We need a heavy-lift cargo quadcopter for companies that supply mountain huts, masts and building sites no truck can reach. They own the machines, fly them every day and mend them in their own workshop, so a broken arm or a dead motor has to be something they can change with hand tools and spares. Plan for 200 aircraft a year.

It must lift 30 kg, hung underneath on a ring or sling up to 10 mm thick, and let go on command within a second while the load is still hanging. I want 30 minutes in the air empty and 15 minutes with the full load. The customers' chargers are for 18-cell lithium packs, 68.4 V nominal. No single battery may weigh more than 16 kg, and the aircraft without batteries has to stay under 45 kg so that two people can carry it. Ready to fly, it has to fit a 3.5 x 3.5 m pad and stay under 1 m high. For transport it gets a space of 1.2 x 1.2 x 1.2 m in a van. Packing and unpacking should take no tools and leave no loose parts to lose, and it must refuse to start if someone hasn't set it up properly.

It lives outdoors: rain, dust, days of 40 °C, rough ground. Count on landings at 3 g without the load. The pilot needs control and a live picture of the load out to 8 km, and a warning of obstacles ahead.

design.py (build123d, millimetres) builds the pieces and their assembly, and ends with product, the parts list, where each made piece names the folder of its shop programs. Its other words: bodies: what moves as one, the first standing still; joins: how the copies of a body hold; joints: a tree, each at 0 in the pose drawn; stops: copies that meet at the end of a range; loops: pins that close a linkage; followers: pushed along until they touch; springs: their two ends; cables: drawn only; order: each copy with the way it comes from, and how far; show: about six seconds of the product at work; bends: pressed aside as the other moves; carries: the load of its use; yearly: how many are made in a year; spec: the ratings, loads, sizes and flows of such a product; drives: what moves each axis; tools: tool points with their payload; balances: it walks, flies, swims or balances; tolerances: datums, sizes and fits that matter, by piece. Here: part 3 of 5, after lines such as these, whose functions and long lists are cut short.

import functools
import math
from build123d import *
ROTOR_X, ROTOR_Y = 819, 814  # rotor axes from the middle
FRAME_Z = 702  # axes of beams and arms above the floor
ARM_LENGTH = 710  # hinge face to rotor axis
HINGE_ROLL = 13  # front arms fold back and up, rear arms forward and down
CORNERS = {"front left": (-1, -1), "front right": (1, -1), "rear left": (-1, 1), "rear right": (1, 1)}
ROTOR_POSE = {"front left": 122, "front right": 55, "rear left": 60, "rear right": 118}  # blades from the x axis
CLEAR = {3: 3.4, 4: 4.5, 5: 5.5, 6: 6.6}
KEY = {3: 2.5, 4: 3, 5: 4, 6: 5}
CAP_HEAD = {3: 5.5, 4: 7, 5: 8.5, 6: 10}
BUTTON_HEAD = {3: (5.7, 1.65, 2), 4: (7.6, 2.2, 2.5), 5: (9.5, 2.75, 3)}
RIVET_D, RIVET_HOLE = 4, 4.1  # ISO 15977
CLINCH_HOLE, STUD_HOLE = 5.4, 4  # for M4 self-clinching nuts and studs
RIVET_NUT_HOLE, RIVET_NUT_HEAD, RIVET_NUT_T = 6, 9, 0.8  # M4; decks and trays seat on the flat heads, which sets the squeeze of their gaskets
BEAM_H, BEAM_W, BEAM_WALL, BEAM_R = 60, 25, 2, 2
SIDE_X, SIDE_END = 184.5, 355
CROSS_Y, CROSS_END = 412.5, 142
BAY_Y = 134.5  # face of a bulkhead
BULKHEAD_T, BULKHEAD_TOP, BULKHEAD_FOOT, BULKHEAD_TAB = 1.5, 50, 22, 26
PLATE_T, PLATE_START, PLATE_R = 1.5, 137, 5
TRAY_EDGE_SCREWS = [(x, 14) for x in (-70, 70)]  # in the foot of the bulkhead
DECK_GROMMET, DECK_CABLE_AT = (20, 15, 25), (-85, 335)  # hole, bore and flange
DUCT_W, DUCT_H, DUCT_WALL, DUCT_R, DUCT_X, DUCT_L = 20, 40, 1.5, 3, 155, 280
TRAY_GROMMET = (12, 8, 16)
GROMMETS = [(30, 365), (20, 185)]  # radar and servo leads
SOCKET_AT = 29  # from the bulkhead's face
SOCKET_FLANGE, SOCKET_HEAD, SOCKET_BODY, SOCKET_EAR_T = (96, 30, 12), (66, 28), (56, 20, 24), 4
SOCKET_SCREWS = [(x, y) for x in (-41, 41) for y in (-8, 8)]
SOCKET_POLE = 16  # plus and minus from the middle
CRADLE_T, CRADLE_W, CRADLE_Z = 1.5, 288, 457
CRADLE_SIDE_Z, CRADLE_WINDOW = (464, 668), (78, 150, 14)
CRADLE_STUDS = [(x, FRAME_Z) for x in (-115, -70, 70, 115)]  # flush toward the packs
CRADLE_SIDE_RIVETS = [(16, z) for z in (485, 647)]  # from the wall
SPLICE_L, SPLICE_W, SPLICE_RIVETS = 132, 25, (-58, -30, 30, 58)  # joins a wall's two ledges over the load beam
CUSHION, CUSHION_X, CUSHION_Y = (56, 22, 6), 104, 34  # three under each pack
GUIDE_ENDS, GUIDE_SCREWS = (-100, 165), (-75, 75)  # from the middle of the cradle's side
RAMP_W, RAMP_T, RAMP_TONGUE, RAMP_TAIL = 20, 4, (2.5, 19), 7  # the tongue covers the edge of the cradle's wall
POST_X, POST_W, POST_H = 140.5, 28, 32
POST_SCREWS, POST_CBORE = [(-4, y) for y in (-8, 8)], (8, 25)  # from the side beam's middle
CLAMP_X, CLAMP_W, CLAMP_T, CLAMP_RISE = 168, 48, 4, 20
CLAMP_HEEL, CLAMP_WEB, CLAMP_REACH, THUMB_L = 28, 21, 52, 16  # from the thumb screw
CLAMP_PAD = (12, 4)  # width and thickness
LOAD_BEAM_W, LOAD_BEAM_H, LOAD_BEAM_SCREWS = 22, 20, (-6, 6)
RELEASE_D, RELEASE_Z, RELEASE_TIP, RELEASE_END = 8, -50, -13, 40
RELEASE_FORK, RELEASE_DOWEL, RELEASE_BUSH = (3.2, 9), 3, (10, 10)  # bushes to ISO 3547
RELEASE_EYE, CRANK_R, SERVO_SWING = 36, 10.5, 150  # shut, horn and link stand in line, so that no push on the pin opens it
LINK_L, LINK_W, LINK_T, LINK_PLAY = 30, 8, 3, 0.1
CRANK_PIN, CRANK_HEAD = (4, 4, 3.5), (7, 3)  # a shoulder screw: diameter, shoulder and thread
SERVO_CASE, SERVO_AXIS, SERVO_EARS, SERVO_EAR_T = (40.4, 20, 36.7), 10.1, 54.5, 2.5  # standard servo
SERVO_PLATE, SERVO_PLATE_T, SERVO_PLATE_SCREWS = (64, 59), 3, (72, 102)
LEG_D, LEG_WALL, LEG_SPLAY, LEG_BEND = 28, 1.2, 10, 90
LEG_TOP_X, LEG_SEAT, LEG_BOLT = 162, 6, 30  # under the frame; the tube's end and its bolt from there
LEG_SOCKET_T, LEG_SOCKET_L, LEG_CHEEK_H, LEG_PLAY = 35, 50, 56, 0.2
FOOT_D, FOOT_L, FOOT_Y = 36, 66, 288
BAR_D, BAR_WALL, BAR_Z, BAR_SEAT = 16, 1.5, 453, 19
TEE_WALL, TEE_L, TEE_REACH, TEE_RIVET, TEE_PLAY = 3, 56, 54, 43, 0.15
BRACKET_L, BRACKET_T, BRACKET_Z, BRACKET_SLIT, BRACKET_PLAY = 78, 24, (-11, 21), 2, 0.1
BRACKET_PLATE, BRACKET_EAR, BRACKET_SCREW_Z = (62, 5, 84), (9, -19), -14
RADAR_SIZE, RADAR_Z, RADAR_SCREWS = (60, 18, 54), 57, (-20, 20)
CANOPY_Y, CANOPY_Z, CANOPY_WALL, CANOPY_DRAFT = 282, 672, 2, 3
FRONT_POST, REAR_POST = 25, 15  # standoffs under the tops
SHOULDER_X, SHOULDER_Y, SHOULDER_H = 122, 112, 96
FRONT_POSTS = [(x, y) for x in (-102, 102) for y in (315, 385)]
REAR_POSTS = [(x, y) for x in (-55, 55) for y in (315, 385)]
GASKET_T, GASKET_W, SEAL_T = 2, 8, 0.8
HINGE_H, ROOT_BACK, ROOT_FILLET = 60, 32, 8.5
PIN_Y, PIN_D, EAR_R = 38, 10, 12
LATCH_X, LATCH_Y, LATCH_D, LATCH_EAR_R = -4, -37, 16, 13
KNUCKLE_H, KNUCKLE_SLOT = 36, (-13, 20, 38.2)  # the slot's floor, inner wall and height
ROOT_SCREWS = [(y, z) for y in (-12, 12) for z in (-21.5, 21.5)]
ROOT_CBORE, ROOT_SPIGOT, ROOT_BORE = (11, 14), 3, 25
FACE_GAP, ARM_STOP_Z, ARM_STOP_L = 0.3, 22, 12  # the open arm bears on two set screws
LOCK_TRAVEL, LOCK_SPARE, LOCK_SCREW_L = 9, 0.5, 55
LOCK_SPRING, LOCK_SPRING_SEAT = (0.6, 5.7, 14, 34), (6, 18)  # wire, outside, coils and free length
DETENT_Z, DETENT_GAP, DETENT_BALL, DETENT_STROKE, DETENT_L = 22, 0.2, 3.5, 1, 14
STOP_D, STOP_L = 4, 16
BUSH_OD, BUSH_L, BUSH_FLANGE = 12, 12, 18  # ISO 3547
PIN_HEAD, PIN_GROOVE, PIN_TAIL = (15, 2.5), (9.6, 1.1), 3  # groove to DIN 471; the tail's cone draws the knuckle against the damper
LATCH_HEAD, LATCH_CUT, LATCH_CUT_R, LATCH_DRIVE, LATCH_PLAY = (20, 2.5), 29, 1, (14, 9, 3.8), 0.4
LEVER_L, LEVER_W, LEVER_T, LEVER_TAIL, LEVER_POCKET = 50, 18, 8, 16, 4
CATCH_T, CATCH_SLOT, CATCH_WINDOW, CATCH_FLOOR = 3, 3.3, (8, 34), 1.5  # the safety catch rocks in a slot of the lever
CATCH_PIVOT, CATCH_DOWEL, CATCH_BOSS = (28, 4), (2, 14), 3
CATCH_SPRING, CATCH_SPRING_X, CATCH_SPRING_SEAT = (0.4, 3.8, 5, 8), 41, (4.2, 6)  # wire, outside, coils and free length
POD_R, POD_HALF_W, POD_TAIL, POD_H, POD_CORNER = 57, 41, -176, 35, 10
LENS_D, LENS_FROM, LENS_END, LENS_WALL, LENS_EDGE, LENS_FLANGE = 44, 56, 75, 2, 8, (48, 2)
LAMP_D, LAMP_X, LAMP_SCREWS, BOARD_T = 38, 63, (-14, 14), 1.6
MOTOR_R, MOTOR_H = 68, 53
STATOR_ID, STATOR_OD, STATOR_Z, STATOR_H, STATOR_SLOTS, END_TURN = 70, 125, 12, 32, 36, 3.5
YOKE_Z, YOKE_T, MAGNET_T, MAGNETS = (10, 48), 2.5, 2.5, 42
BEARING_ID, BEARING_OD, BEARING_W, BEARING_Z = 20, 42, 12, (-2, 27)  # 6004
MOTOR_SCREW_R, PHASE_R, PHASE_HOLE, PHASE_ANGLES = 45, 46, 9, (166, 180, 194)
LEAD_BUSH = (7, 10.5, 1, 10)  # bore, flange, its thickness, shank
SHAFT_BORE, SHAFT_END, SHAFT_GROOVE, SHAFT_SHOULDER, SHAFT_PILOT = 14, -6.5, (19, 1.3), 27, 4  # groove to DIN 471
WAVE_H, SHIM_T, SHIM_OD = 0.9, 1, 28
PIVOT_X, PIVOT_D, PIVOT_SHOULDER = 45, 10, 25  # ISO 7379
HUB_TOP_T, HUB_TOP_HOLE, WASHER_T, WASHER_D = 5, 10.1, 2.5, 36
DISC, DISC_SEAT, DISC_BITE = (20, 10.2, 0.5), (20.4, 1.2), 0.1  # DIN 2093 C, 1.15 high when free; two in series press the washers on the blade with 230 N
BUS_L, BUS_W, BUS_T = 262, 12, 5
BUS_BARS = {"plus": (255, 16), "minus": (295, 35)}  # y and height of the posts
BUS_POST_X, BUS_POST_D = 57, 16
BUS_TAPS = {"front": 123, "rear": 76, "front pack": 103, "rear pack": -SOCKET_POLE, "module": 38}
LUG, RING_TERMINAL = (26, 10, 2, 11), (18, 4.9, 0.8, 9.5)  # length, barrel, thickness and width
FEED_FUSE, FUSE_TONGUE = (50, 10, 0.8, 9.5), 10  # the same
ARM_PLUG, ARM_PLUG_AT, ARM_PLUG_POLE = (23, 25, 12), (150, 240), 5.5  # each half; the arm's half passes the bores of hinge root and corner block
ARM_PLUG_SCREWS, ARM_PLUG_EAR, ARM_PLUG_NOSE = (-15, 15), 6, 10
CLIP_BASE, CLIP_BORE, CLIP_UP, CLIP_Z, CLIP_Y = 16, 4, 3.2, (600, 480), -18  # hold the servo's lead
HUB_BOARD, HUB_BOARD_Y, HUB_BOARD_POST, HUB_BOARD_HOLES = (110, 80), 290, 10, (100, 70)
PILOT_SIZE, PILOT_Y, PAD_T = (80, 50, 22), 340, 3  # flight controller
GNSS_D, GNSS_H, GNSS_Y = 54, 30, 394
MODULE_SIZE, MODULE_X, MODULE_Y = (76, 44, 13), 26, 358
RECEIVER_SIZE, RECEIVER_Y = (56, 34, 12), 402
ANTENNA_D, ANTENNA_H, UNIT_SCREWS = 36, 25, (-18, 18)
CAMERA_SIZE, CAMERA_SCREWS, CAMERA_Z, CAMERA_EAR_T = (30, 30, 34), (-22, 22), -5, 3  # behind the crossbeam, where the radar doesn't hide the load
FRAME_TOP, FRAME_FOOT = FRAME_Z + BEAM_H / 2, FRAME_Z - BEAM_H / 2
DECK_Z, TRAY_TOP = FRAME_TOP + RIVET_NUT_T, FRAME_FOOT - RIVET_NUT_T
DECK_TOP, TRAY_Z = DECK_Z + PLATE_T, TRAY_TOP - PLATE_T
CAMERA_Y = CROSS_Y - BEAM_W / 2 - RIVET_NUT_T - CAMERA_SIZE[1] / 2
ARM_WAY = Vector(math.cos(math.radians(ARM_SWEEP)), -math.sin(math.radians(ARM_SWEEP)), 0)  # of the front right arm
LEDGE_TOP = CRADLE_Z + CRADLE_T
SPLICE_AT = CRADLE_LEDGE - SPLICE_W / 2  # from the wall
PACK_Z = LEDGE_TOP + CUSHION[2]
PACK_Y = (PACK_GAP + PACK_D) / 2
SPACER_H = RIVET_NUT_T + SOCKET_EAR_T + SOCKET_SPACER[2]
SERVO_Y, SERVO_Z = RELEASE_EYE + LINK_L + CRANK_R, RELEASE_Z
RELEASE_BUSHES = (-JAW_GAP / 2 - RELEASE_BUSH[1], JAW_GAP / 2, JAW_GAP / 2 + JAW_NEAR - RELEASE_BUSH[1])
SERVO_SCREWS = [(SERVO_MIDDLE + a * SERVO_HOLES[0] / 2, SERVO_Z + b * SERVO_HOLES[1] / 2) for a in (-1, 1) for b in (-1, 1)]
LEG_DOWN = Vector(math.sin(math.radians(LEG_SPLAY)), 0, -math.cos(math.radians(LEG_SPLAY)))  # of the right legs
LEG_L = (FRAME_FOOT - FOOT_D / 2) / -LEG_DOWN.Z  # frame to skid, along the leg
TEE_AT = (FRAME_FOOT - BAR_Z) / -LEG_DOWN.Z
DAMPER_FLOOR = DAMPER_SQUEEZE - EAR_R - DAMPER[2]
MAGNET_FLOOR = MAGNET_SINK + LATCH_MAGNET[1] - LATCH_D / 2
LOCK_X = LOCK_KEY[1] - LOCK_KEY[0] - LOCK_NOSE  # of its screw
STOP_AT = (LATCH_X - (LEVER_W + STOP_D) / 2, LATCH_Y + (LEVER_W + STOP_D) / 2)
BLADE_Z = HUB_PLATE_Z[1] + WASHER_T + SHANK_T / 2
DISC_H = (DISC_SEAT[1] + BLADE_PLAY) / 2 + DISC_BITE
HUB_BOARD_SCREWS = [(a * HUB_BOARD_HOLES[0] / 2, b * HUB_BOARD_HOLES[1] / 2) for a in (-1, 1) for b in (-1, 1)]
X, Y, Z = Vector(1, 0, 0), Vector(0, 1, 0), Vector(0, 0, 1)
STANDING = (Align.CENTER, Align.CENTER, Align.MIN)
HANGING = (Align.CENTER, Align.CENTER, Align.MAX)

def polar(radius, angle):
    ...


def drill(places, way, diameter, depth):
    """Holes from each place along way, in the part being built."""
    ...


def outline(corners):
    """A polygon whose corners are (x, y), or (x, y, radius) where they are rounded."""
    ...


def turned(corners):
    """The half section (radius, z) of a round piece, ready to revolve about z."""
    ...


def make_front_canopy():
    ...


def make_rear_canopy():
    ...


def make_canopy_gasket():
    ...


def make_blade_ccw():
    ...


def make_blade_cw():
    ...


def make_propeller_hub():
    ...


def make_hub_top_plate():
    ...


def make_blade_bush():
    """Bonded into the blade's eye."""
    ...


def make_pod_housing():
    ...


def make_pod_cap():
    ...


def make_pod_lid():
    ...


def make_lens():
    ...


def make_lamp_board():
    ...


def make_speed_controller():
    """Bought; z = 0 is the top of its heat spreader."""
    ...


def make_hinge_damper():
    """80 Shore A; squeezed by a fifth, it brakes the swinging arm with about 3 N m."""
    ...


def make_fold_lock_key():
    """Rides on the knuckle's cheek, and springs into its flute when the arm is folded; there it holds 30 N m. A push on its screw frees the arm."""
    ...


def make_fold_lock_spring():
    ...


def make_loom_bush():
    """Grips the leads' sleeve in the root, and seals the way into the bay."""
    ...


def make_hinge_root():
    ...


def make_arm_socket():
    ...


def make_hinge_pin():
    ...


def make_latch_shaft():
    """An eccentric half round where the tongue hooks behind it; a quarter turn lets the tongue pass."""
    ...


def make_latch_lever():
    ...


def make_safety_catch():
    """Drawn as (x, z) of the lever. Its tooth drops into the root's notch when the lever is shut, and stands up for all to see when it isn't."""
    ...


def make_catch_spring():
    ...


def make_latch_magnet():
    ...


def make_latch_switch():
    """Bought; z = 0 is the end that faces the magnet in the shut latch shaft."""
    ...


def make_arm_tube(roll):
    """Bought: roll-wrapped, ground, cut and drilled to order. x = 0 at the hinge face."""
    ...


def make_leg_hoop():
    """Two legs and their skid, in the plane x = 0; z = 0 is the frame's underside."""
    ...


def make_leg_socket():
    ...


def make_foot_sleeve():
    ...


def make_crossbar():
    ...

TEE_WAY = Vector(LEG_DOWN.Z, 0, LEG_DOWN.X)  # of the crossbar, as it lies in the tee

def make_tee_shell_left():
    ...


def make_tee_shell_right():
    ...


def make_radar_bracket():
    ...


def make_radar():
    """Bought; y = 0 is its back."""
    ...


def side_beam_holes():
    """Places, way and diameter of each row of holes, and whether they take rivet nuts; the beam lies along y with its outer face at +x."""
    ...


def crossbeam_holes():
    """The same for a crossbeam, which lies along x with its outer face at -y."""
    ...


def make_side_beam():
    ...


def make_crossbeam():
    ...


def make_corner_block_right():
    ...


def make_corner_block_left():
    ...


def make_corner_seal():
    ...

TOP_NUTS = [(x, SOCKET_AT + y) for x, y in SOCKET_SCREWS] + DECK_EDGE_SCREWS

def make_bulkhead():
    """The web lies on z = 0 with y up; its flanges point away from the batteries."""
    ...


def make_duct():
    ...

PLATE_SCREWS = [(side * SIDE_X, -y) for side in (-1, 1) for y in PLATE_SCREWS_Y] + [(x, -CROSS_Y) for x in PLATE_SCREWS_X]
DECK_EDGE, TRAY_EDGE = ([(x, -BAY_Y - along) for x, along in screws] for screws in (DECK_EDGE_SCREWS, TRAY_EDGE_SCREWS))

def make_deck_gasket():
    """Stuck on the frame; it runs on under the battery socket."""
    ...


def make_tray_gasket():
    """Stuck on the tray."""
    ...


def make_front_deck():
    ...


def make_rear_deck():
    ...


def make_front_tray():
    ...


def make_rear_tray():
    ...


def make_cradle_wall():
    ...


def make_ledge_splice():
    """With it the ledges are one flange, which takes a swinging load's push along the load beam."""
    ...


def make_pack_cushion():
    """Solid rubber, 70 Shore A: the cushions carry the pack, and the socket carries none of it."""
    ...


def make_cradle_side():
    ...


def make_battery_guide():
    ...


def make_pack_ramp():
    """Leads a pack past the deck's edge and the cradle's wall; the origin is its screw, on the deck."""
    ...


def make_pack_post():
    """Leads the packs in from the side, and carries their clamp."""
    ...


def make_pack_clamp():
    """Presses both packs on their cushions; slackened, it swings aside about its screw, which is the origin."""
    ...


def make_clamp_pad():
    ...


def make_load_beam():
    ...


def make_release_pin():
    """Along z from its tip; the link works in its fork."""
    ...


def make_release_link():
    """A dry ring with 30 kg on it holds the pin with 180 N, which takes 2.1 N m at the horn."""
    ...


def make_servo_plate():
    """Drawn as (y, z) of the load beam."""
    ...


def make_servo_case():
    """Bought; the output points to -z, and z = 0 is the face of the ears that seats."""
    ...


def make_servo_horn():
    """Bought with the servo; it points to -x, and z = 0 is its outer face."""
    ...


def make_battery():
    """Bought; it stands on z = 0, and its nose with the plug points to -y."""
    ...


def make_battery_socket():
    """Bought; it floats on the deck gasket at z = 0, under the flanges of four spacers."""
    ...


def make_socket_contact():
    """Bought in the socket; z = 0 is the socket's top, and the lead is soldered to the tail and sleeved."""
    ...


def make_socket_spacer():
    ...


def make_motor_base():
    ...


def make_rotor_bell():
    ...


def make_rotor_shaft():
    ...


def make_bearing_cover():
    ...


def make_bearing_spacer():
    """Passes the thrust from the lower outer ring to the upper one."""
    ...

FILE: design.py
def make_stator():
    """Bought wound and varnished: back iron, tooth tips, and a coil on each tooth."""
    inner, outer = STATOR_ID / 2, STATOR_OD / 2
    with BuildPart() as stator:
        with BuildSketch(Plane.XY.offset(STATOR_Z)):
            Circle(outer)
            Circle(inner, mode=Mode.SUBTRACT)
            with PolarLocations(outer, STATOR_SLOTS, 180 / STATOR_SLOTS):
                Rectangle(2 * (outer - inner - 5), 1.6, mode=Mode.SUBTRACT)
        extrude(amount=STATOR_H)
        with PolarLocations((inner + outer) / 2 + 1.5, STATOR_SLOTS):
            with Locations((0, 0, STATOR_Z - END_TURN)):
                Box(outer - inner - 8, 5.8, STATOR_H + 2 * END_TURN, align=STANDING)
    return stator.part


def make_magnet_yoke():
    """Bought with the stator: a steel ring with its magnets bonded in."""
    inner = MOTOR_R - YOKE_T
    with BuildPart() as yoke:
        with BuildSketch(Plane.XY.offset(YOKE_Z[0])):
            Circle(MOTOR_R)
            Circle(inner, mode=Mode.SUBTRACT)
        extrude(amount=YOKE_Z[1] - YOKE_Z[0])
        with PolarLocations(inner - MAGNET_T / 2 + 0.25, MAGNETS):
            with Locations((0, 0, STATOR_Z)):
                Box(MAGNET_T + 0.5, 7.5, STATOR_H, align=STANDING)
    return yoke.part


# ---------------------------------------------------------------- Electrics


def bus_holes():
    """Tapped holes for the lugs, along the bar."""
    return sorted({*BUS_TAPS.values(), *[-x for use, x in BUS_TAPS.items() if use != "rear pack"]})


def make_bus_bar():
    with BuildPart() as bar:
        with BuildSketch():
            RectangleRounded(BUS_L, BUS_W, 3)
        extrude(amount=BUS_T)
        drill([(x, 0, 0) for x in bus_holes()], Z, 5, BUS_T)
        drill([(side * BUS_POST_X, 0, 0) for side in (-1, 1)], Z, CLEAR[5], BUS_T)
    return bar.part


def make_hub_board():
    with BuildPart() as board:
        with BuildSketch():
            RectangleRounded(*HUB_BOARD, 3)
        extrude(amount=BOARD_T)
        drill([(x, y, 0) for x, y in HUB_BOARD_SCREWS], Z, 3.2, BOARD_T)
    return board.part


def make_cable_lug(length, barrel, thick, width):
    """Bought; the barrel points to +y."""
    with BuildPart() as lug:
        with BuildSketch():
            Circle(width / 2)
            Rectangle(barrel + 1, length / 2, align=(Align.CENTER, Align.MIN))
        extrude(amount=thick)
        with Locations(Plane((0, length, barrel / 2 + 0.1), z_dir=-Y)):
            Cylinder(barrel / 2, length / 2 + 2, align=STANDING)
        drill([(0, 0, 0)], Z, 5.3, thick)
    return lug.part

def make_feed_fuse():
    """Bought; its ring tongue is screwed to the bus bar, and the holder points to +y."""
    length, barrel, thick, width = FEED_FUSE
    with BuildPart() as fuse:
        with BuildSketch():
            Circle(width / 2)
            Rectangle(width - 2, 2 * FUSE_TONGUE, align=(Align.CENTER, Align.MIN))
        extrude(amount=thick)
        with Locations(Plane((0, length, barrel / 2 + 0.1), z_dir=-Y)):
            Cylinder(barrel / 2, length - FUSE_TONGUE, align=STANDING)
        drill([(0, 0, 0)], Z, 5.3, thick)
    return fuse.part


def arm_plug_section(inset=0):
    """As (x, z); one side is round, so that it mates one way only."""
    width, _, height = ARM_PLUG
    half, radius = width / 2 - inset, height / 2 - inset - 0.5
    return Plane.XZ * outline([(half, inset, 1), (half, height - inset, 1), (-half, height - inset, radius), (-half, inset, radius)])


def make_arm_lead_socket():
    """Bought; it stands on the tray at z = 0, and its mouth at y = 0 faces -y."""
    with BuildPart() as socket:
        extrude(arm_plug_section(), -ARM_PLUG[1])
        with BuildSketch():
            with Locations((0, ARM_PLUG[1] / 2)):
                SlotCenterToCenter(2 * ARM_PLUG_SCREWS[1], 8)
        extrude(amount=ARM_PLUG_EAR)
        extrude(arm_plug_section(1), -ARM_PLUG_NOSE, mode=Mode.SUBTRACT)
        drill([(x, ARM_PLUG[1] / 2, 0) for x in ARM_PLUG_SCREWS], Z, 3, ARM_PLUG_EAR)
    return socket.part


def make_arm_lead_plug():
    """Bought with the socket."""
    with BuildPart() as plug:
        extrude(arm_plug_section(), ARM_PLUG[1])
        extrude(arm_plug_section(1), -ARM_PLUG_NOSE)
    return plug.part


def make_cable_clip():
    """Bought; it sticks on z = 0, and the lead runs along y."""
    with BuildPart() as clip:
        Box(CLIP_BASE, CLIP_BASE, 1, align=STANDING)
        Box(CLIP_BORE + 3, CLIP_BASE / 2, CLIP_UP + CLIP_BORE / 2 + 1, align=STANDING)
        drill([(0, -CLIP_BASE / 4, CLIP_UP)], Y, CLIP_BORE, CLIP_BASE / 2)
    return clip.part


def make_cased_unit(size, ribs=0, screws=()):
    """A bought electronic unit in its case, standing on z = 0, with cooling ribs and tapped feet if it has them."""
    length, width, height = size
    with BuildPart() as unit:
        with BuildSketch():
            RectangleRounded(length, width, 4)
        extrude(amount=height)
        chamfer(unit.edges().group_by(Axis.Z)[-1], 1)
        if ribs:
            with Locations((0, 0, height)):
                with GridLocations(length / (ribs + 2), 1, ribs, 1):
                    Box(3, width, 2.5, align=HANGING, mode=Mode.SUBTRACT)
        if screws:
            drill([(x, 0, 0) for x in screws], Z, 4, 8)
    return unit.part


def make_dome_unit(diameter, height, screws=()):
    """A bought antenna under its radome."""
    with BuildPart() as unit:
        Cylinder(diameter / 2, height, align=STANDING)
        fillet(unit.edges().group_by(Axis.Z)[-1], diameter / 4)
        if screws:
            drill([(x, 0, 0) for x in screws], Z, 4, 8)
    return unit.part


def make_camera():
    """Bought; y = 0 is its back, and it looks down."""
    width, depth, height = CAMERA_SIZE
    with BuildPart() as camera:
        Box(width, depth, height, align=(Align.CENTER, Align.MAX, Align.CENTER))
        fillet(camera.edges().filter_by(Axis.Z).group_by(Axis.Y)[0], 4)
        Box(2 * CAMERA_SCREWS[1] + 12, CAMERA_EAR_T, 12, align=(Align.CENTER, Align.MAX, Align.CENTER))
        with Locations((0, -depth / 2, -height / 2)):
            Cylinder(DECK_GROMMET[1] / 2, 14, align=HANGING)
        drill([(x, 0, 0) for x in CAMERA_SCREWS], -Y, CLEAR[4], CAMERA_EAR_T)
    return camera.part


def make_damping_pad():
    with BuildPart() as pad:
        Box(PILOT_SIZE[0] - 8, PILOT_SIZE[1] - 8, PAD_T, align=STANDING)
    return pad.part


# ---------------------------------------------------------------- Standard parts


def key_socket(z, across, depth):
    with BuildSketch(Plane.XY.offset(z)) as hexagon:
        RegularPolygon(across / 2, 6, major_radius=False)
    extrude(hexagon.sketch, -depth, mode=Mode.SUBTRACT)


def make_cap_screw(size, length):
    with BuildPart() as screw:
        Cylinder(CAP_HEAD[size] / 2, size, align=STANDING)
        chamfer(screw.edges().group_by(Axis.Z)[-1], size / 10)
        Cylinder(size / 2, length, align=HANGING)
        chamfer(screw.edges().group_by(Axis.Z)[0], min(0.12 * size, 0.6))
        key_socket(size, KEY[size], 0.55 * size)
    return screw.part


def make_button_screw(size, length):
    across, height, key = BUTTON_HEAD[size]
    tip = 0.12 * size
    with BuildPart() as screw:
        with BuildSketch(Plane.XZ):
            with BuildLine():
                Polyline((0.2 * across, height), (0, height), (0, -length), (size / 2 - tip, -length), (size / 2, tip - length), (size / 2, 0), (across / 2, 0), (across / 2, 0.15 * height))
                RadiusArc((across / 2, 0.15 * height), (0.2 * across, height), -0.65 * across)
            make_face()
        revolve(axis=Axis.Z)
        key_socket(height, key, 0.6 * height)
    return screw.part


def make_set_screw(size, length):
    with BuildPart() as screw:
        Cylinder(size / 2, length, align=HANGING)
        chamfer(screw.edges().group_by(Axis.Z)[0], min(0.12 * size, 0.6))
        key_socket(0, size / 2, 0.6 * size)
    return screw.part


def make_tapping_screw(size, length):
    with BuildPart() as screw:
        revolve(turned([(0, -length), (0.1 * size, -length), (size / 2, 0.8 * size - length), (size / 2, 0), (0.95 * size, 0), (0.95 * size, 0.48 * size),
                        (0.62 * size, 0.83 * size), (0, 0.83 * size)]), Axis.Z)
        with Locations((0, 0, 0.83 * size), Location((0, 0, 0.83 * size), 90)):
            Box(size, 0.22 * size, 0.4 * size, align=HANGING, mode=Mode.SUBTRACT)
    return screw.part


def make_shoulder_screw():
    """ISO 7379, 10 x 25 with an M8 thread; z = 0 is the end of the shoulder."""
    radius, head = PIVOT_D / 2, PIVOT_SHOULDER + 7
    with BuildPart() as screw:
        revolve(turned([(0, -13), (3.25, -13), (4, -12.25), (4, -2.8), (3.125, -2.8), (3.125, 0), (radius - 0.3, 0), (radius, 0.3), (radius, PIVOT_SHOULDER - 2),
                        (radius - 0.3, PIVOT_SHOULDER - 2), (radius - 0.3, PIVOT_SHOULDER), (8, PIVOT_SHOULDER), (8, head - 0.64), (7.36, head), (0, head)]), Axis.Z)
        key_socket(head, 5, 4.2)
    return screw.part


def make_crank_screw():
    """A shoulder screw with an M3 thread; z = 0 is the end of the shoulder."""
    (diameter, shoulder, length), (head, height) = CRANK_PIN, CRANK_HEAD
    with BuildPart() as screw:
        Cylinder(1.5, length, align=HANGING)
        Cylinder(diameter / 2, shoulder, align=STANDING)
        with Locations((0, 0, shoulder)):
            Cylinder(head / 2, height, align=STANDING)
        key_socket(shoulder + height, KEY[3], 0.6 * height)
    return screw.part


def make_thumb_screw():
    """DIN 464, M6."""
    with BuildPart() as screw:
        revolve(turned([(0, -THUMB_L), (3, -THUMB_L), (3, 0), (6, 0), (6, 10), (12, 10, 0.8), (12, 15, 0.8), (0, 15)]), Axis.Z)
        with PolarLocations(12.4, 24):
            Cylinder(0.9, 15, align=STANDING, mode=Mode.SUBTRACT)
    return screw.part


def make_lock_nut(size):
    """ISO 10511."""
    across, body, height = {4: (7, 3.2, 5), 5: (8, 4.7, 6.2)}[size]
    with BuildPart() as nut:
        with BuildSketch():
            RegularPolygon(across / 2, 6, major_radius=False)
        extrude(amount=body)
        with Locations((0, 0, body)):
            Cone(0.47 * across, 0.4 * across, height - body, align=STANDING)
        drill([(0, 0, 0)], Z, size, height)
    return nut.part


def make_rivet_nut():
    """M4, as set in a beam's wall."""
    body, head = RIVET_NUT_HOLE / 2, RIVET_NUT_HEAD / 2
    with BuildPart() as nut:
        revolve(turned([(2.35, RIVET_NUT_T), (head, RIVET_NUT_T), (head, 0), (body, 0), (body, -BEAM_WALL), (4, -BEAM_WALL), (4, -BEAM_WALL - 1.2), (body, -BEAM_WALL - 1.6),
                        (body, -8.7), (2, -8.7), (2, -4.2), (2.35, -4.2)]), Axis.Z)
    return nut.part


def make_clinch_stud():
    """M4 x 10, flush with the sheet's far face at z = 0."""
    with BuildPart() as stud:
        Cylinder(STUD_HOLE / 2, 10, align=STANDING)
        chamfer(stud.edges().group_by(Axis.Z)[-1], 0.48)
    return stud.part


def make_clinch_nut():
    with BuildPart() as nut:
        Cylinder(3.95, 2, align=STANDING)
        Cylinder(CLINCH_HOLE / 2, 0.9, align=HANGING)
        drill([(0, 0, 2)], -Z, 4, 2.9)
    return nut.part


def make_standoff(size, across, length):
    with BuildPart() as standoff:
        Cylinder(0.59 * across, length, align=STANDING)
        chamfer(standoff.edges().filter_by(GeomType.CIRCLE), 0.08 * across)
        with BuildSketch():
            RegularPolygon(across / 2, 6, major_radius=False, rotation=30)
        extrude(amount=length, mode=Mode.INTERSECT)
        drill([(0, 0, 0)], Z, size, length)
    return standoff.part


def make_insulator(length):
    """Its two threaded inserts don't meet."""
    with BuildPart() as post:
        with BuildSketch():
            RegularPolygon(BUS_POST_D / 2, 6, major_radius=False)
        extrude(amount=length)
        drill([(0, 0, 0)], Z, 5, 7)
        drill([(0, 0, length)], -Z, 5, 7)
    return post.part


def make_blade_washer():
    return make_ring(PIVOT_D + 0.3, WASHER_D, WASHER_T)


def make_rivet(grip):
    """A blind rivet as set, with its mandrel."""
    radius = RIVET_D / 2
    with BuildPart() as rivet:
        revolve(turned([(0, 0.6), (1.2, 0.6), (1.2, 1.7), (2.7, 1.4), (4.2, 0.6), (4.2, 0), (radius, 0), (radius, -grip), (2.9, -grip - 1.4), (2.2, -grip - 4),
                        (1.4, -grip - 5.6), (0, -grip - 5.6)]), Axis.Z)
    return rivet.part


def make_dowel(diameter, length):
    with BuildPart() as dowel:
        Cylinder(diameter / 2, length, align=STANDING)
        chamfer(dowel.edges().filter_by(GeomType.CIRCLE), diameter / 10)
    return dowel.part


def make_ring(bore, across, thick):
    """Washers, shims and spacers."""
    with BuildPart() as ring:
        Cylinder(across / 2, thick, align=STANDING)
        drill([(0, 0, 0)], Z, bore, thick)
    return ring.part


def make_coil_spring(spring, fitted):
    wire, across, *_ = spring
    return make_ring(across - 2 * wire, across, fitted)


def make_wrapped_bush():
    with BuildPart() as bush:
        add(make_ring(RELEASE_D, *RELEASE_BUSH))
        chamfer(bush.edges().filter_by(GeomType.CIRCLE), 0.2)
    return bush.part


def make_disc_spring():
    """As fitted; its outer edge stands on z = 0."""
    across, bore, thick = DISC
    with BuildPart() as disc:
        revolve(turned([(across / 2, 0), (across / 2, thick), (bore / 2, DISC_H), (bore / 2, DISC_H - thick)]), Axis.Z)
    return disc.part


def make_flanged_bush():
    with BuildPart() as bush:
        revolve(turned([(PIN_D / 2, 1), (BUSH_FLANGE / 2, 1), (BUSH_FLANGE / 2, 0), (BUSH_OD / 2, 0), (BUSH_OD / 2, 1.6 - BUSH_L), (BUSH_OD / 2 - 0.2, 1 - BUSH_L), (PIN_D / 2, 1 - BUSH_L)]), Axis.Z)
    return bush.part


def make_circlip(groove, thick, width, lug):
    """DIN 471, as it sits in its groove."""
    inner, gap = groove / 2, 0.22 * groove
    with BuildPart() as ring:
        with BuildSketch():
            with Locations((0, 0.2 * width)):
                Circle(inner + 0.8 * width)
            with Locations((0, -0.6 * inner)):
                Rectangle(gap + 2 * lug, inner + lug, align=(Align.CENTER, Align.MAX))
            Circle(inner + lug, mode=Mode.INTERSECT)
            Circle(inner, mode=Mode.SUBTRACT)
            Rectangle(gap, inner + 2 * lug, align=(Align.CENTER, Align.MAX), mode=Mode.SUBTRACT)
            with Locations(*[polar(inner + lug / 2, angle) for angle in (-112, -68)]):
                Circle(lug / 5, mode=Mode.SUBTRACT)
        extrude(amount=thick)
    return ring.part


def make_wave_washer():
    def rim(radius, sheet=0.3):
        wave = (WAVE_H - sheet) / 2
        return Edge.make_spline([(*polar(radius, angle), wave * (1 + math.cos(math.radians(3 * angle)))) for angle in range(0, 360, 10)], periodic=True)

    with BuildPart() as washer:
        extrude(Face.make_surface_from_curves(rim(BEARING_ID / 2 + 0.15), rim(SHIM_OD / 2)), amount=0.3, dir=(0, 0, 1))
    return washer.part


def make_bearing_inner():
    return make_ring(BEARING_ID, 27, BEARING_W)


def make_bearing_outer():
    with BuildPart() as ring:
        revolve(turned([(13.55, 0.3), (18, 0.3), (18, 0), (BEARING_OD / 2, 0), (BEARING_OD / 2, BEARING_W), (18, BEARING_W), (18, BEARING_W - 0.3), (13.55, BEARING_W - 0.3)]), Axis.Z)
    return ring.part


def make_detent_body():
    with BuildPart() as body:
        Cylinder(3, DETENT_L, align=HANGING)
        chamfer(body.edges().filter_by(GeomType.CIRCLE), 0.5)
        drill([(0, 0, 0)], -Z, DETENT_BALL - 0.24, 1)
        drill([(0, 0, -0.2)], -Z, DETENT_BALL + 0.1, 0.6 * DETENT_L)
        with Locations((0, 0, -DETENT_L)):
            Box(6, 1, 1.2, align=STANDING, mode=Mode.SUBTRACT)
    return body.part


def make_detent_ball():
    with BuildPart() as ball:
        with Locations((0, 0, DETENT_STROKE - DETENT_BALL / 2)):
            Sphere(DETENT_BALL / 2)
    return ball.part


def make_lead_bush():
    bore, across, thick, length = LEAD_BUSH
    with BuildPart() as bush:
        revolve(turned([(bore / 2, thick, 0.4), (across / 2, thick), (across / 2, 0), (PHASE_HOLE / 2 - 0.1, 0), (PHASE_HOLE / 2 - 0.1, -length - thick), (bore / 2, -length - thick, 0.4)]), Axis.Z)
    return bush.part


def make_grommet(size):
    (neck, bore, rim), lip = [diameter / 2 for diameter in size], 2
    with BuildPart() as grommet:
        revolve(turned([(bore, lip, 0.4), (rim, lip, 0.8), (rim, 0, 0.8), (neck, 0), (neck, -PLATE_T), (rim, -PLATE_T, 0.8), (rim, -PLATE_T - lip, 0.8),
                        (bore, -PLATE_T - lip, 0.4)]), Axis.Z)
    return grommet.part


# ---------------------------------------------------------------- Where things stand


def seat(at, out):
    """Where a screw's head or a nut bears; out points away from the work."""
    return Location(Plane(at, z_dir=out))


def point(frame, x, y, z):
    return (frame * Pos(x, y, z)).position


def way(frame, x, y, z):
    return point(frame, x, y, z) - frame.position


def yaw(corner):
    side, end = CORNERS[corner]
    return math.degrees(math.atan2(-end * ARM_WAY.Y, side * ARM_WAY.X))


def hand(corner):
    """1 where the rotor turns anticlockwise, seen from above."""
    return math.prod(CORNERS[corner])


HERE, OVER = Location(), Rot(180, 0, 0)
ROUND = [HERE, Rot(0, 0, 180)]  # front and rear, or right and left
FRONT, REAR = ROUND
POD = {c: Pos(side * ROTOR_X, end * ROTOR_Y, FRAME_Z) * Rot(0, 0, yaw(c)) for c, (side, end) in CORNERS.items()}
ARM = {c: POD[c] * Pos(-ARM_LENGTH, 0, 0) for c in CORNERS}
BLOCK = {c: ARM[c] * Pos(-ROOT_BACK, 0, 0) * (OVER if end > 0 else HERE) for c, (_, end) in CORNERS.items()}
HINGE = {c: ARM[c] * Rot(side * HINGE_ROLL + 180 * (hand(c) > 0), 0, 0) for c, (side, _) in CORNERS.items()}
PIN = {c: HINGE[c] * Pos(0, PIN_Y, 0) * (OVER if hand(c) > 0 else HERE) for c in CORNERS}  # head up
LATCH = {c: HINGE[c] * Pos(LATCH_X, LATCH_Y, 0) * (OVER if side > 0 else HERE) for c, (side, _) in CORNERS.items()}  # lever below in front, above behind
STOP = {c: HINGE[c] * Pos(*STOP_AT) * (OVER if side > 0 else HERE) for c, (side, _) in CORNERS.items()}
DETENT = {c: LATCH[c] * seat((-LATCH_D / 2 - DETENT_GAP, 0, DETENT_Z), X) for c in CORNERS}
SWITCH = {c: LATCH[c] * seat((-LATCH_D / 2 - DETENT_GAP, 0, -DETENT_Z), X) for c in CORNERS}
LEVER = {c: LATCH[c] * Pos(0, 0, HINGE_H / 2 + LATCH_PLAY) for c in CORNERS}
LOCK = {c: HINGE[c] * Pos(LOCK_X, PIN_Y, 0) for c in CORNERS}
CATCH_SPRINGS = {c: LEVER[c] * Pos(CATCH_SPRING_X, 0, CATCH_FLOOR) for c in CORNERS}
LOCK_SPRINGS = {c: LOCK[c] * Pos(0, 0, HINGE_H / 2 - LOCK_SPRING_SEAT[1]) for c in CORNERS}
ARM_PLUGS = {c: Pos(side * ARM_PLUG_AT[0], end * ARM_PLUG_AT[1], TRAY_TOP) * ROUND[end > 0] for c, (side, end) in CORNERS.items()}
LENS = {c: POD[c] * Location(Plane((LENS_FROM, 0, 0), x_dir=Y, z_dir=X)) for c in CORNERS}
LAMP = {c: LENS[c] * Pos(0, 0, LAMP_X - LENS_FROM - BOARD_T) for c in CORNERS}
MOTOR = {c: POD[c] * Pos(0, 0, POD_H) for c in CORNERS}
ROTOR = {c: Pos(MOTOR[c].position) * Rot(0, 0, ROTOR_POSE[c]) for c in CORNERS}
HUB = {c: ROTOR[c] * Pos(0, 0, MOTOR_H) for c in CORNERS}
BLADES = {c: [HUB[c] * turn * Pos(PIVOT_X, 0, BLADE_Z) for turn in ROUND] for c in CORNERS}
SIDE_BEAMS = [turn * Pos(SIDE_X, 0, FRAME_Z) for turn in ROUND]
CROSSBEAMS = [turn * Pos(0, -CROSS_Y, FRAME_Z) for turn in ROUND]
BULKHEADS = [turn * Location(Plane((0, -BAY_Y, FRAME_Z), x_dir=X, z_dir=-Y)) for turn in ROUND]
CRADLE_WALLS = [turn * Location(Plane((0, -BAY_Y, CRADLE_Z), x_dir=-X, z_dir=Y)) for turn in ROUND]
CRADLE_SIDES = [turn * Location(Plane((CRADLE_W / 2 - CRADLE_T, 0, sum(CRADLE_SIDE_Z) / 2), x_dir=Y, z_dir=X)) for turn in ROUND]
SOCKETS = [turn * Pos(0, -BAY_Y - SOCKET_AT, DECK_Z) for turn in ROUND]
POSTS = [place * Pos(0, 0, BEAM_H / 2) for place in SIDE_BEAMS]
CLAMPS = [turn * Pos(CLAMP_X, 0, FRAME_TOP + POST_H) for turn in ROUND]
SPLICES = [turn * Pos(0, SPLICE_AT - BAY_Y, LEDGE_TOP) for turn in ROUND]
CUSHIONS = [place for turn in ROUND for place in (*[turn * Pos(x, SPLICE_AT - BAY_Y, LEDGE_TOP) for x in (-CUSHION_X, CUSHION_X)], turn * Pos(0, -CUSHION_Y, LEDGE_TOP) * Rot(0, 0, 90))]
CANOPIES = [turn * Pos(0, -CANOPY_Y, CANOPY_Z) for turn in ROUND]
CANOPY_SEATS = [turn * Pos(x, -y, DECK_TOP + post + CANOPY_WALL) for turn, posts, post in zip(ROUND, (FRONT_POSTS, REAR_POSTS), (FRONT_POST, REAR_POST)) for x, y in posts]
LOAD_BEAM = Pos(0, 0, LEDGE_TOP)
SERVO_PLATE_AT = LOAD_BEAM * Location(Plane((LOAD_BEAM_W / 2, 0, 0), x_dir=Y, z_dir=X))
SERVO = SERVO_PLATE_AT * Pos(SERVO_Y, SERVO_Z, SERVO_PLATE_T)
HOOPS = [turn * Pos(LEG_TOP_X, 0, FRAME_FOOT) * Rot(0, -LEG_SPLAY, 0) for turn in ROUND]
LEG_SOCKETS = [turn * Pos(LEG_TOP_X, y, FRAME_FOOT) for turn in ROUND for y in (-CROSS_Y, CROSS_Y)]
TEES = [hoop * Pos(0, y, -TEE_AT) for hoop in HOOPS for y in (-CROSS_Y, CROSS_Y)]
BARS = [turn * Pos(0, -CROSS_Y, BAR_Z) for turn in ROUND]
BRACKET_FACE = BRACKET_T / 2 - BRACKET_PLATE[1]
BUS = {pole: Pos(0, y, TRAY_TOP + post) * turn for (pole, (y, post)), turn in zip(BUS_BARS.items(), ROUND)}
HUB_BOARD_AT = Pos(0, -HUB_BOARD_Y, TRAY_TOP + HUB_BOARD_POST)
MODULES = {side: Pos(side * MODULE_X, MODULE_Y, TRAY_TOP) for side in (1, -1)}
CAMERA = CROSSBEAMS[0] * Pos(0, BEAM_W / 2 + RIVET_NUT_T, CAMERA_Z) * REAR
ANTENNAS = [Pos(side * SHOULDER_X, CANOPY_Y + SHOULDER_Y, DECK_TOP) for side in (-1, 1)]
CLIPS = [*[Location(Plane((GROMMETS[1][0], -BAY_Y, z), x_dir=-X, z_dir=-Y)) for z in CLIP_Z], LOAD_BEAM * Location(Plane((LOAD_BEAM_W / 2, CLIP_Y, -LOAD_BEAM_H / 2), x_dir=-Z, z_dir=X))]


def lug(pole, use, side=1):
    """A lug on a bus bar; its barrel points to where its lead comes from."""
    if use == "rear pack":
        side = 1 if pole == "plus" else -1
    return Pos(side * BUS_TAPS[use], BUS_BARS[pole][0], BUS[pole].position.Z + BUS_T) * (FRONT if use == "module" else REAR)


LUGS = [lug(pole, use, side) for pole in BUS_BARS for use in BUS_TAPS if use != "module" for side in ((-1, 1) if use in ("front", "rear") else (1,))]
FEED_FUSES, RING_TERMINALS = ([lug(pole, "module", side) for side in MODULES] for pole in BUS_BARS)

if __name__ == "__main__":
    cap_screw, button_screw, rivet = functools.cache(make_cap_screw), functools.cache(make_button_screw), functools.cache(make_rivet)
    side_beam, crossbeam, bulkhead, duct = make_side_beam(), make_crossbeam(), make_bulkhead(), make_duct()
    block_left, block_right, clinch_nut, lock_nut = make_corner_block_left(), make_corner_block_right(), make_clinch_nut(), make_lock_nut(5)
    rivet_nut, stud, stud_nut, splice, cushion = make_rivet_nut(), make_clinch_stud(), make_lock_nut(4), make_ledge_splice(), make_pack_cushion()
    release_bush, clip, ring_terminal, deck_grommet, seal = make_wrapped_bush(), make_cable_clip(), make_cable_lug(*RING_TERMINAL), make_grommet(DECK_GROMMET), make_ring(4.3, 9, SEAL_T)
    cradle_wall, cradle_side, guide = make_cradle_wall(), make_cradle_side(), make_battery_guide()
    guide_screw, lamp_screw = make_tapping_screw(2.9, 13), make_tapping_screw(2.9, 9.5)
    battery, battery_socket, contact, thumb_screw = make_battery(), make_battery_socket(), make_socket_contact(), make_thumb_screw()
    hoop, leg_socket, foot, crossbar = make_leg_hoop(), make_leg_socket(), make_foot_sleeve(), make_crossbar()
    shell_left, shell_right = make_tee_shell_left(), make_tee_shell_right()
    gasket, front_post, rear_post = make_canopy_gasket(), make_standoff(4, 7, FRONT_POST), make_standoff(4, 7, REAR_POST)
    bus_bar, low_post, high_post, cable_lug = make_bus_bar(), make_insulator(BUS_BARS["plus"][1]), make_insulator(BUS_BARS["minus"][1]), make_cable_lug(*LUG)
    board_post, grommet, antenna = make_standoff(3, 5.5, HUB_BOARD_POST), make_grommet(TRAY_GROMMET), make_dome_unit(ANTENNA_D, ANTENNA_H)
    root, socket, pin, bush, pin_clip = make_hinge_root(), make_arm_socket(), make_hinge_pin(), make_flanged_bush(), make_circlip(PIN_GROOVE[0], 1, 1.8, 3.3)
    latch_shaft, lever, stop, detent, detent_ball = make_latch_shaft(), make_latch_lever(), make_dowel(STOP_D, STOP_L), make_detent_body(), make_detent_ball()
    tube_left, tube_right, set_screw = make_arm_tube(-HINGE_ROLL), make_arm_tube(HINGE_ROLL), make_set_screw(5, 10)
    housing, cap, lid, controller, lens, lamp = make_pod_housing(), make_pod_cap(), make_pod_lid(), make_speed_controller(), make_lens(), make_lamp_board()
    base, stator, yoke, bell, shaft, cover = make_motor_base(), make_stator(), make_magnet_yoke(), make_rotor_bell(), make_rotor_shaft(), make_bearing_cover()
    outer_ring, inner_ring, spacer, lead_bush = make_bearing_outer(), make_bearing_inner(), make_bearing_spacer(), make_lead_bush()
    wave, shim, shaft_clip = make_wave_washer(), make_ring(BEARING_ID + 0.1, SHIM_OD, SHIM_T), make_circlip(SHAFT_GROOVE[0], 1.2, 2.6, 4)
    hub, top_plate, shoulder_screw, blade_ccw, blade_cw = make_propeller_hub(), make_hub_top_plate(), make_shoulder_screw(), make_blade_ccw(), make_blade_cw()
    blade_bush, washer, disc_spring, damper = make_blade_bush(), make_blade_washer(), make_disc_spring(), make_hinge_damper()
    catch, catch_spring, catch_dowel, stop_screw = make_safety_catch(), make_catch_spring(), make_dowel(*CATCH_DOWEL), make_set_screw(8, ARM_STOP_L)
    lock_key, lock_spring, loom_bush, switch, magnet = make_fold_lock_key(), make_fold_lock_spring(), make_loom_bush(), make_latch_switch(), make_latch_magnet()
    pack_post, clamp, clamp_pad, ramp, socket_spacer = make_pack_post(), make_pack_clamp(), make_clamp_pad(), make_pack_ramp(), make_socket_spacer()
    deck_gasket, tray_gasket, corner_seal, edge_washer = make_deck_gasket(), make_tray_gasket(), make_corner_seal(), make_ring(4.3, RIVET_NUT_HEAD, RIVET_NUT_T)
    lead_socket, lead_plug, feed_fuse, module = make_arm_lead_socket(), make_arm_lead_plug(), make_feed_fuse(), make_cased_unit(MODULE_SIZE, 9, UNIT_SCREWS)
    assembly = Compound(children=[
        *[place * side_beam for place in SIDE_BEAMS],  # Side beam
        *[place * crossbeam for place in CROSSBEAMS],  # Crossbeam
        *[place * seat(at, -into) * rivet_nut for place in SIDE_BEAMS for places, into, _, nuts in side_beam_holes() if nuts for at in places],  # Side beam rivet nut
        *[place * seat(at, -into) * rivet_nut for place in CROSSBEAMS for places, into, _, nuts in crossbeam_holes() if nuts for at in places],  # Crossbeam rivet nut
        *[BLOCK[c] * block_left for c in ("front left", "rear left")],  # Corner block left
        *[BLOCK[c] * block_right for c in ("front right", "rear right")],  # Corner block right
        *[place * seat(at, X) * button_screw(5, 16) for place in SIDE_BEAMS for at in side_beam_holes()[0][0]],  # Side beam screw, thread lock
        *[place * Pos(-ROOT_BACK, 0, -BEAM_H / 2) * corner_seal for place in ARM.values()],  # Corner seal
        *[place * bulkhead for place in BULKHEADS],  # Bulkhead
        *[place * seat((x, BEAM_H / 2 - BULKHEAD_T, along), -Y) * clinch_nut for place in BULKHEADS for x, along in TOP_NUTS],  # Top clinch nut
        *[place * seat((x, BULKHEAD_T - BEAM_H / 2, along), Y) * clinch_nut for place in BULKHEADS for x, along in TRAY_EDGE_SCREWS],  # Tray clinch nut
        *[place * seat(Vector(at) - X * BULKHEAD_T, -X) * rivet(BULKHEAD_T + BEAM_WALL) for place in SIDE_BEAMS for at in side_beam_holes()[1][0]],  # Bulkhead rivet
        *[turn * Pos(DUCT_X, 0, FRAME_Z) * duct for turn in ROUND],  # Wiring duct
        *[place * cradle_wall for place in CRADLE_WALLS],  # Cradle wall
        *[place * cradle_side for place in CRADLE_SIDES],  # Cradle side
        *[place * seat((x, z - CRADLE_Z, CRADLE_T), -Z) * stud for place in CRADLE_WALLS for x, z in CRADLE_STUDS],  # Cradle stud
        *[place * seat((x, z - CRADLE_Z, -BULKHEAD_T), -Z) * stud_nut for place in CRADLE_WALLS for x, z in CRADLE_STUDS],  # Cradle nut
        *[place * splice for place in SPLICES],  # Ledge splice
        *[place * Pos(x, 0, CRADLE_T) * rivet(2 * CRADLE_T) for place in SPLICES for x in SPLICE_RIVETS],  # Splice rivet

        *[place * Pos(0, 0, CRADLE_T) * button_screw(4, 8) for place in SPLICES],  # Splice screw, thread lock
        *[place * cushion for place in CUSHIONS],  # Pack cushion
        *[turn * seat((CRADLE_W / 2 - 2 * CRADLE_T, end * (BAY_Y - y), z), -X) * rivet(2 * CRADLE_T) for turn in ROUND for end in (-1, 1) for y, z in CRADLE_SIDE_RIVETS],  # Cradle side rivet
        *[place * Rot(-90, 0, 0) * guide for place in CRADLE_SIDES],  # Battery guide
        *[place * Pos(0, y, CRADLE_T) * guide_screw for place in CRADLE_SIDES for y in GUIDE_SCREWS],  # Guide screw
        *[place * pack_post for place in POSTS],  # Pack post
        *[place * Pos(x, y, POST_H - POST_CBORE[1]) * cap_screw(4, 16) for place in POSTS for x, y in POST_SCREWS],  # Pack post screw, thread lock
        LOAD_BEAM * make_load_beam(),  # Load beam-1
        *[turn * seat((x, -BAY_Y, LEDGE_TOP - LOAD_BEAM_H / 2), -Y) * button_screw(5, 12) for turn in ROUND for x in LOAD_BEAM_SCREWS],  # Load beam screw, thread lock
        *[LOAD_BEAM * seat((0, y, RELEASE_Z), Y) * release_bush for y in RELEASE_BUSHES],  # Release bush
        LOAD_BEAM * Location(Plane((0, RELEASE_TIP, RELEASE_Z), x_dir=X, z_dir=Y)) * make_release_pin(),  # Release pin-1
        LOAD_BEAM * seat((-RELEASE_D / 2, RELEASE_EYE, RELEASE_Z), X) * make_dowel(RELEASE_DOWEL, RELEASE_D),  # Release dowel-1
        SERVO_PLATE_AT * make_servo_plate(),  # Servo plate-1
        *[SERVO_PLATE_AT * Pos(y, -LOAD_BEAM_H / 2, SERVO_PLATE_T) * button_screw(4, 8) for y in SERVO_PLATE_SCREWS],  # Servo plate screw, thread lock
        SERVO * make_servo_case(),  # Servo case-1
        SERVO * Pos(0, 0, (CRANK_PIN[1] - LOAD_BEAM_W) / 2 - SERVO_PLATE_T) * make_servo_horn(),  # Servo horn-1
        LOAD_BEAM * Location(Plane((-LINK_T / 2, RELEASE_EYE, RELEASE_Z), x_dir=Y, z_dir=X)) * make_release_link(),  # Release link-1
        LOAD_BEAM * seat((CRANK_PIN[1] / 2, SERVO_Y - CRANK_R, SERVO_Z), -X) * make_crank_screw(),  # Crank screw, thread lock-1
        *[SERVO_PLATE_AT * Pos(y, z, SERVO_PLATE_T + SERVO_EAR_T) * button_screw(3, 6) for y, z in SERVO_SCREWS],  # Servo screw, thread lock
        *[place * clip for place in CLIPS],  # Cable clip
        *[place * hoop for place in HOOPS],  # Leg hoop
        *[place * seat((0, y, -LEG_L), Y) * foot for place in HOOPS for y in (-FOOT_Y, FOOT_Y)],  # Foot sleeve
        *[place * shell_left for place in TEES],  # Tee shell left
        *[place * shell_right for place in TEES],  # Tee shell right
        *[place * crossbar for place in BARS],  # Crossbar
        *[place * seat(out * (LEG_D / 2 + TEE_WALL), out) * rivet(TEE_WALL + LEG_WALL + 0.3) for place in TEES for out in (Y, -Y)],  # Leg rivet
        *[place * seat(TEE_WAY * TEE_RIVET + out * (BAR_D / 2 + TEE_WALL), out) * rivet(TEE_WALL + BAR_WALL + 0.3) for place in TEES for out in (Y, -Y)],  # Crossbar rivet
        *[place * leg_socket for place in LEG_SOCKETS],  # Leg socket
        *[place * seat(LEG_DOWN * LEG_BOLT - Y * LEG_SOCKET_T / 2, -Y) * button_screw(5, 45) for place in LEG_SOCKETS],  # Leg bolt
        *[place * seat(LEG_DOWN * LEG_BOLT + Y * LEG_SOCKET_T / 2, Y) * lock_nut for place in LEG_SOCKETS],  # Leg nut
        *[place * seat((x, -LEG_SOCKET_T / 2, z), -Y) * button_screw(5, 45) for place in CROSSBEAMS for x, _, z in crossbeam_holes()[0][0]],  # Crossbeam bolt
        *[place * seat((x, LEG_SOCKET_T / 2, z), Y) * lock_nut for place in CROSSBEAMS for x, _, z in crossbeam_holes()[0][0]],  # Crossbeam nut
        BARS[0] * make_radar_bracket(),  # Radar bracket-1
        *[BARS[0] * seat((side * (BRACKET_L - BRACKET_EAR[0]) / 2, -BRACKET_T / 2, BRACKET_SCREW_Z), -Y) * cap_screw(3, 20) for side in (-1, 1)],  # Bracket clamp screw, thread lock
        BARS[0] * Pos(0, BRACKET_FACE, RADAR_Z) * make_radar(),  # Obstacle radar-1
        *[BARS[0] * seat((x, BRACKET_T / 2, RADAR_Z), Y) * button_screw(4, 10) for x in RADAR_SCREWS],  # Radar screw, thread lock
        FRONT * Pos(0, 0, TRAY_Z) * make_front_tray(),  # Front tray-1
        REAR * Pos(0, 0, TRAY_Z) * make_rear_tray(),  # Rear tray-1
        *[turn * Pos(0, 0, TRAY_TOP) * tray_gasket for turn in ROUND],  # Tray gasket
        *[turn * Pos(x, y, TRAY_TOP) * edge_washer for turn in ROUND for x, y in TRAY_EDGE],  # Tray edge washer
        *[turn * seat((x, y, TRAY_Z), -Z) * button_screw(4, 12) for turn in ROUND for x, y in PLATE_SCREWS],  # Tray screw, thread lock
        *[turn * seat((x, y, TRAY_Z), -Z) * button_screw(4, 8) for turn in ROUND for x, y in TRAY_EDGE],  # Tray edge screw, thread lock
        *[Pos(x, -y, TRAY_TOP) * grommet for x, y in GROMMETS],  # Tray grommet
        Pos(0, -CAMERA_Y, TRAY_TOP) * deck_grommet,  # Camera grommet-1
        *[place * lead_socket for place in ARM_PLUGS.values()],  # Arm lead socket
        *[place * lead_plug for place in ARM_PLUGS.values()],  # Arm lead plug
        *[place * seat((x, ARM_PLUG[1] / 2, -PLATE_T), -Z) * button_screw(3, 6) for place in ARM_PLUGS.values() for x in ARM_PLUG_SCREWS],  # Lead socket screw, nylon patch
        *[HUB_BOARD_AT * Pos(x, y, -HUB_BOARD_POST) * board_post for x, y in HUB_BOARD_SCREWS],  # Board standoff
        *[HUB_BOARD_AT * seat((x, y, -HUB_BOARD_POST - PLATE_T), -Z) * button_screw(3, 6) for x, y in HUB_BOARD_SCREWS],  # Standoff screw, thread lock
        HUB_BOARD_AT * make_hub_board(),  # Hub board-1
        *[HUB_BOARD_AT * Pos(x, y, BOARD_T) * button_screw(3, 6) for x, y in HUB_BOARD_SCREWS],  # Hub board screw, thread lock
        *[Pos(side * BUS_POST_X, BUS_BARS["plus"][0], TRAY_TOP) * low_post for side in (-1, 1)],  # Short insulator
        *[Pos(side * BUS_POST_X, BUS_BARS["minus"][0], TRAY_TOP) * high_post for side in (-1, 1)],  # Long insulator
        *[seat((side * BUS_POST_X, y, TRAY_Z), -Z) * button_screw(5, 8) for y, _ in BUS_BARS.values() for side in (-1, 1)],  # Insulator screw, thread lock
        *[place * bus_bar for place in BUS.values()],  # Bus bar
        *[place * Pos(side * BUS_POST_X, 0, BUS_T) * button_screw(5, 10) for place in BUS.values() for side in (-1, 1)],  # Bus bar screw, thread lock
        *[place * cable_lug for place in LUGS],  # Cable lug
        *[place * Pos(0, 0, LUG[2]) * button_screw(5, 8) for place in LUGS],  # Lug screw, thread lock
        *[place * ring_terminal for place in RING_TERMINALS],  # Ring terminal
        *[place * feed_fuse for place in FEED_FUSES],  # Feed fuse
        *[place * Pos(0, 0, RING_TERMINAL[2]) * button_screw(5, 6) for place in FEED_FUSES + RING_TERMINALS],  # Terminal screw, thread lock
        *[place * Rot(0, 0, 90) * module for place in MODULES.values()],  # Power module
        *[place * seat((0, y, -PLATE_T), -Z) * button_screw(4, 8) for place in MODULES.values() for y in UNIT_SCREWS],  # Module screw, thread lock
        *[turn * Pos(0, 0, FRAME_TOP) * deck_gasket for turn in ROUND],  # Deck gasket
        *[turn * Pos(x, y, FRAME_TOP) * edge_washer for turn in ROUND for x, y in DECK_EDGE],  # Deck edge washer
        FRONT * Pos(0, 0, DECK_Z) * make_front_deck(),  # Front deck-1
        REAR * Pos(0, 0, DECK_Z) * make_rear_deck(),  # Rear deck-1
        *[turn * Pos(x, y, DECK_TOP) * button_screw(4, 12) for turn in ROUND for x, y in PLATE_SCREWS],  # Deck screw, thread lock
        *[turn * Pos(x, y, DECK_TOP) * ramp for turn in ROUND for x, y in DECK_EDGE],  # Pack ramp
        *[turn * Pos(x, y, DECK_TOP + RAMP_T) * button_screw(4, 12) for turn in ROUND for x, y in DECK_EDGE],  # Deck edge screw, thread lock
        *[Pos(DECK_CABLE_AT[0], end * DECK_CABLE_AT[1], DECK_TOP) * deck_grommet for end in (-1, 1)],  # Deck grommet
        *[place * battery_socket for place in SOCKETS],  # Battery socket
        *[place * Pos(side * SOCKET_POLE, 0, SOCKET_FLANGE[2]) * contact for place in SOCKETS for side in (-1, 1)],  # Socket contact
        *[place * Pos(x, y, -RIVET_NUT_T) * socket_spacer for place in SOCKETS for x, y in SOCKET_SCREWS],  # Socket spacer
        *[place * Pos(x, y, SPACER_H - RIVET_NUT_T) * button_screw(4, 12) for place in SOCKETS for x, y in SOCKET_SCREWS],  # Battery socket screw, thread lock
        *[FRONT * Pos(x, -y, DECK_TOP) * front_post for x, y in FRONT_POSTS],  # Front canopy post
        *[REAR * Pos(x, -y, DECK_TOP) * rear_post for x, y in REAR_POSTS],  # Rear canopy post
        *[turn * seat((x, -y, DECK_Z), -Z) * button_screw(4, 8) for turn, posts in zip(ROUND, (FRONT_POSTS, REAR_POSTS)) for x, y in posts],  # Post screw, thread lock
        Pos(0, -PILOT_Y, DECK_TOP) * make_damping_pad(),  # Damping pad-1
        Pos(0, -PILOT_Y, DECK_TOP + PAD_T) * make_cased_unit(PILOT_SIZE, 7),  # Flight controller-1
        Pos(0, -GNSS_Y, DECK_TOP) * make_dome_unit(GNSS_D, GNSS_H, UNIT_SCREWS),  # Positioning unit-1
        *[seat((x, -GNSS_Y, DECK_Z), -Z) * button_screw(4, 8) for x in UNIT_SCREWS],  # Unit screw, nylon patch
        Pos(0, RECEIVER_Y, DECK_TOP) * make_cased_unit(RECEIVER_SIZE),  # Radio receiver-1
        *[place * antenna for place in ANTENNAS],  # Antenna
        CAMERA * make_camera(),  # Camera-1
        *[CAMERA * seat((x, -CAMERA_EAR_T, 0), -Y) * button_screw(4, 12) for x in CAMERA_SCREWS],  # Camera screw, thread lock
        *[place * Pos(0, 0, DECK_TOP - CANOPY_Z) * gasket for place in CANOPIES],  # Canopy gasket
        CANOPIES[0] * make_front_canopy(),  # Front canopy-1
        CANOPIES[1] * make_rear_canopy(),  # Rear canopy-1
        *[place * seal for place in CANOPY_SEATS],  # Sealing washer
        *[place * Pos(0, 0, SEAL_T) * button_screw(4, 8) for place in CANOPY_SEATS],  # Canopy screw, nylon patch
        *[turn * Pos(0, -PACK_Y, PACK_Z) * battery for turn in ROUND],  # Battery
        *[place * clamp for place in CLAMPS],  # Pack clamp
        *[place * Pos(CLAMP_PAD[0] / 2 - CLAMP_REACH, 0, CLAMP_RISE - CLAMP_PAD[1]) * clamp_pad for place in CLAMPS],  # Clamp pad
        *[place * Pos(0, 0, CLAMP_T) * thumb_screw for place in CLAMPS],  # Battery thumb screw
        *[place * root for place in HINGE.values()],  # Hinge root
        *[place * seat((-ROOT_CBORE[1], y, z), X) * cap_screw(6, 30) for place in HINGE.values() for y, z in ROOT_SCREWS],  # Root screw, thread lock
        *[place * Pos(0, 0, HINGE_H / 2 + LEVER_T - STOP_L) * stop for place in STOP.values()],  # Lever stop
        *[place * Location(Plane.YZ.offset(DAMPER_FLOOR)) * damper for place in HINGE.values()],  # Hinge damper
        *[place * seat((0, 0, z), X) * stop_screw for place in HINGE.values() for z in (-ARM_STOP_Z, ARM_STOP_Z)],  # Arm stop screw, thread lock
        *[place * seat((-ROOT_BACK - ROOT_SPIGOT, 0, 0), X) * loom_bush for place in HINGE.values()],  # Loom bush
        *[place * Pos(0, 0, -KNUCKLE_H / 2) * lock_key for place in LOCK.values()],  # Fold lock key
        *[place * lock_spring for place in LOCK_SPRINGS.values()],  # Fold lock spring
        *[place * Pos(0, 0, HINGE_H / 2 + LOCK_SPARE) * cap_screw(4, LOCK_SCREW_L) for place in LOCK.values()],  # Fold lock screw, thread lock
        *[place * switch for place in SWITCH.values()],  # Latch switch
        *[place * detent for place in DETENT.values()],  # Detent body
        *[place * detent_ball for place in DETENT.values()],  # Detent ball
        *[place * latch_shaft for place in LATCH.values()],  # Latch shaft
        *[place * seat((MAGNET_FLOOR, 0, -DETENT_Z), -X) * magnet for place in LATCH.values()],  # Latch magnet
        *[place * lever for place in LEVER.values()],  # Latch lever
        *[place * Location(Plane.XZ.offset(-CATCH_T / 2)) * catch for place in LEVER.values()],  # Safety catch
        *[place * seat((CATCH_PIVOT[0], -CATCH_DOWEL[1] / 2, CATCH_PIVOT[1]), Y) * catch_dowel for place in LEVER.values()],  # Catch dowel
        *[place * catch_spring for place in CATCH_SPRINGS.values()],  # Catch spring
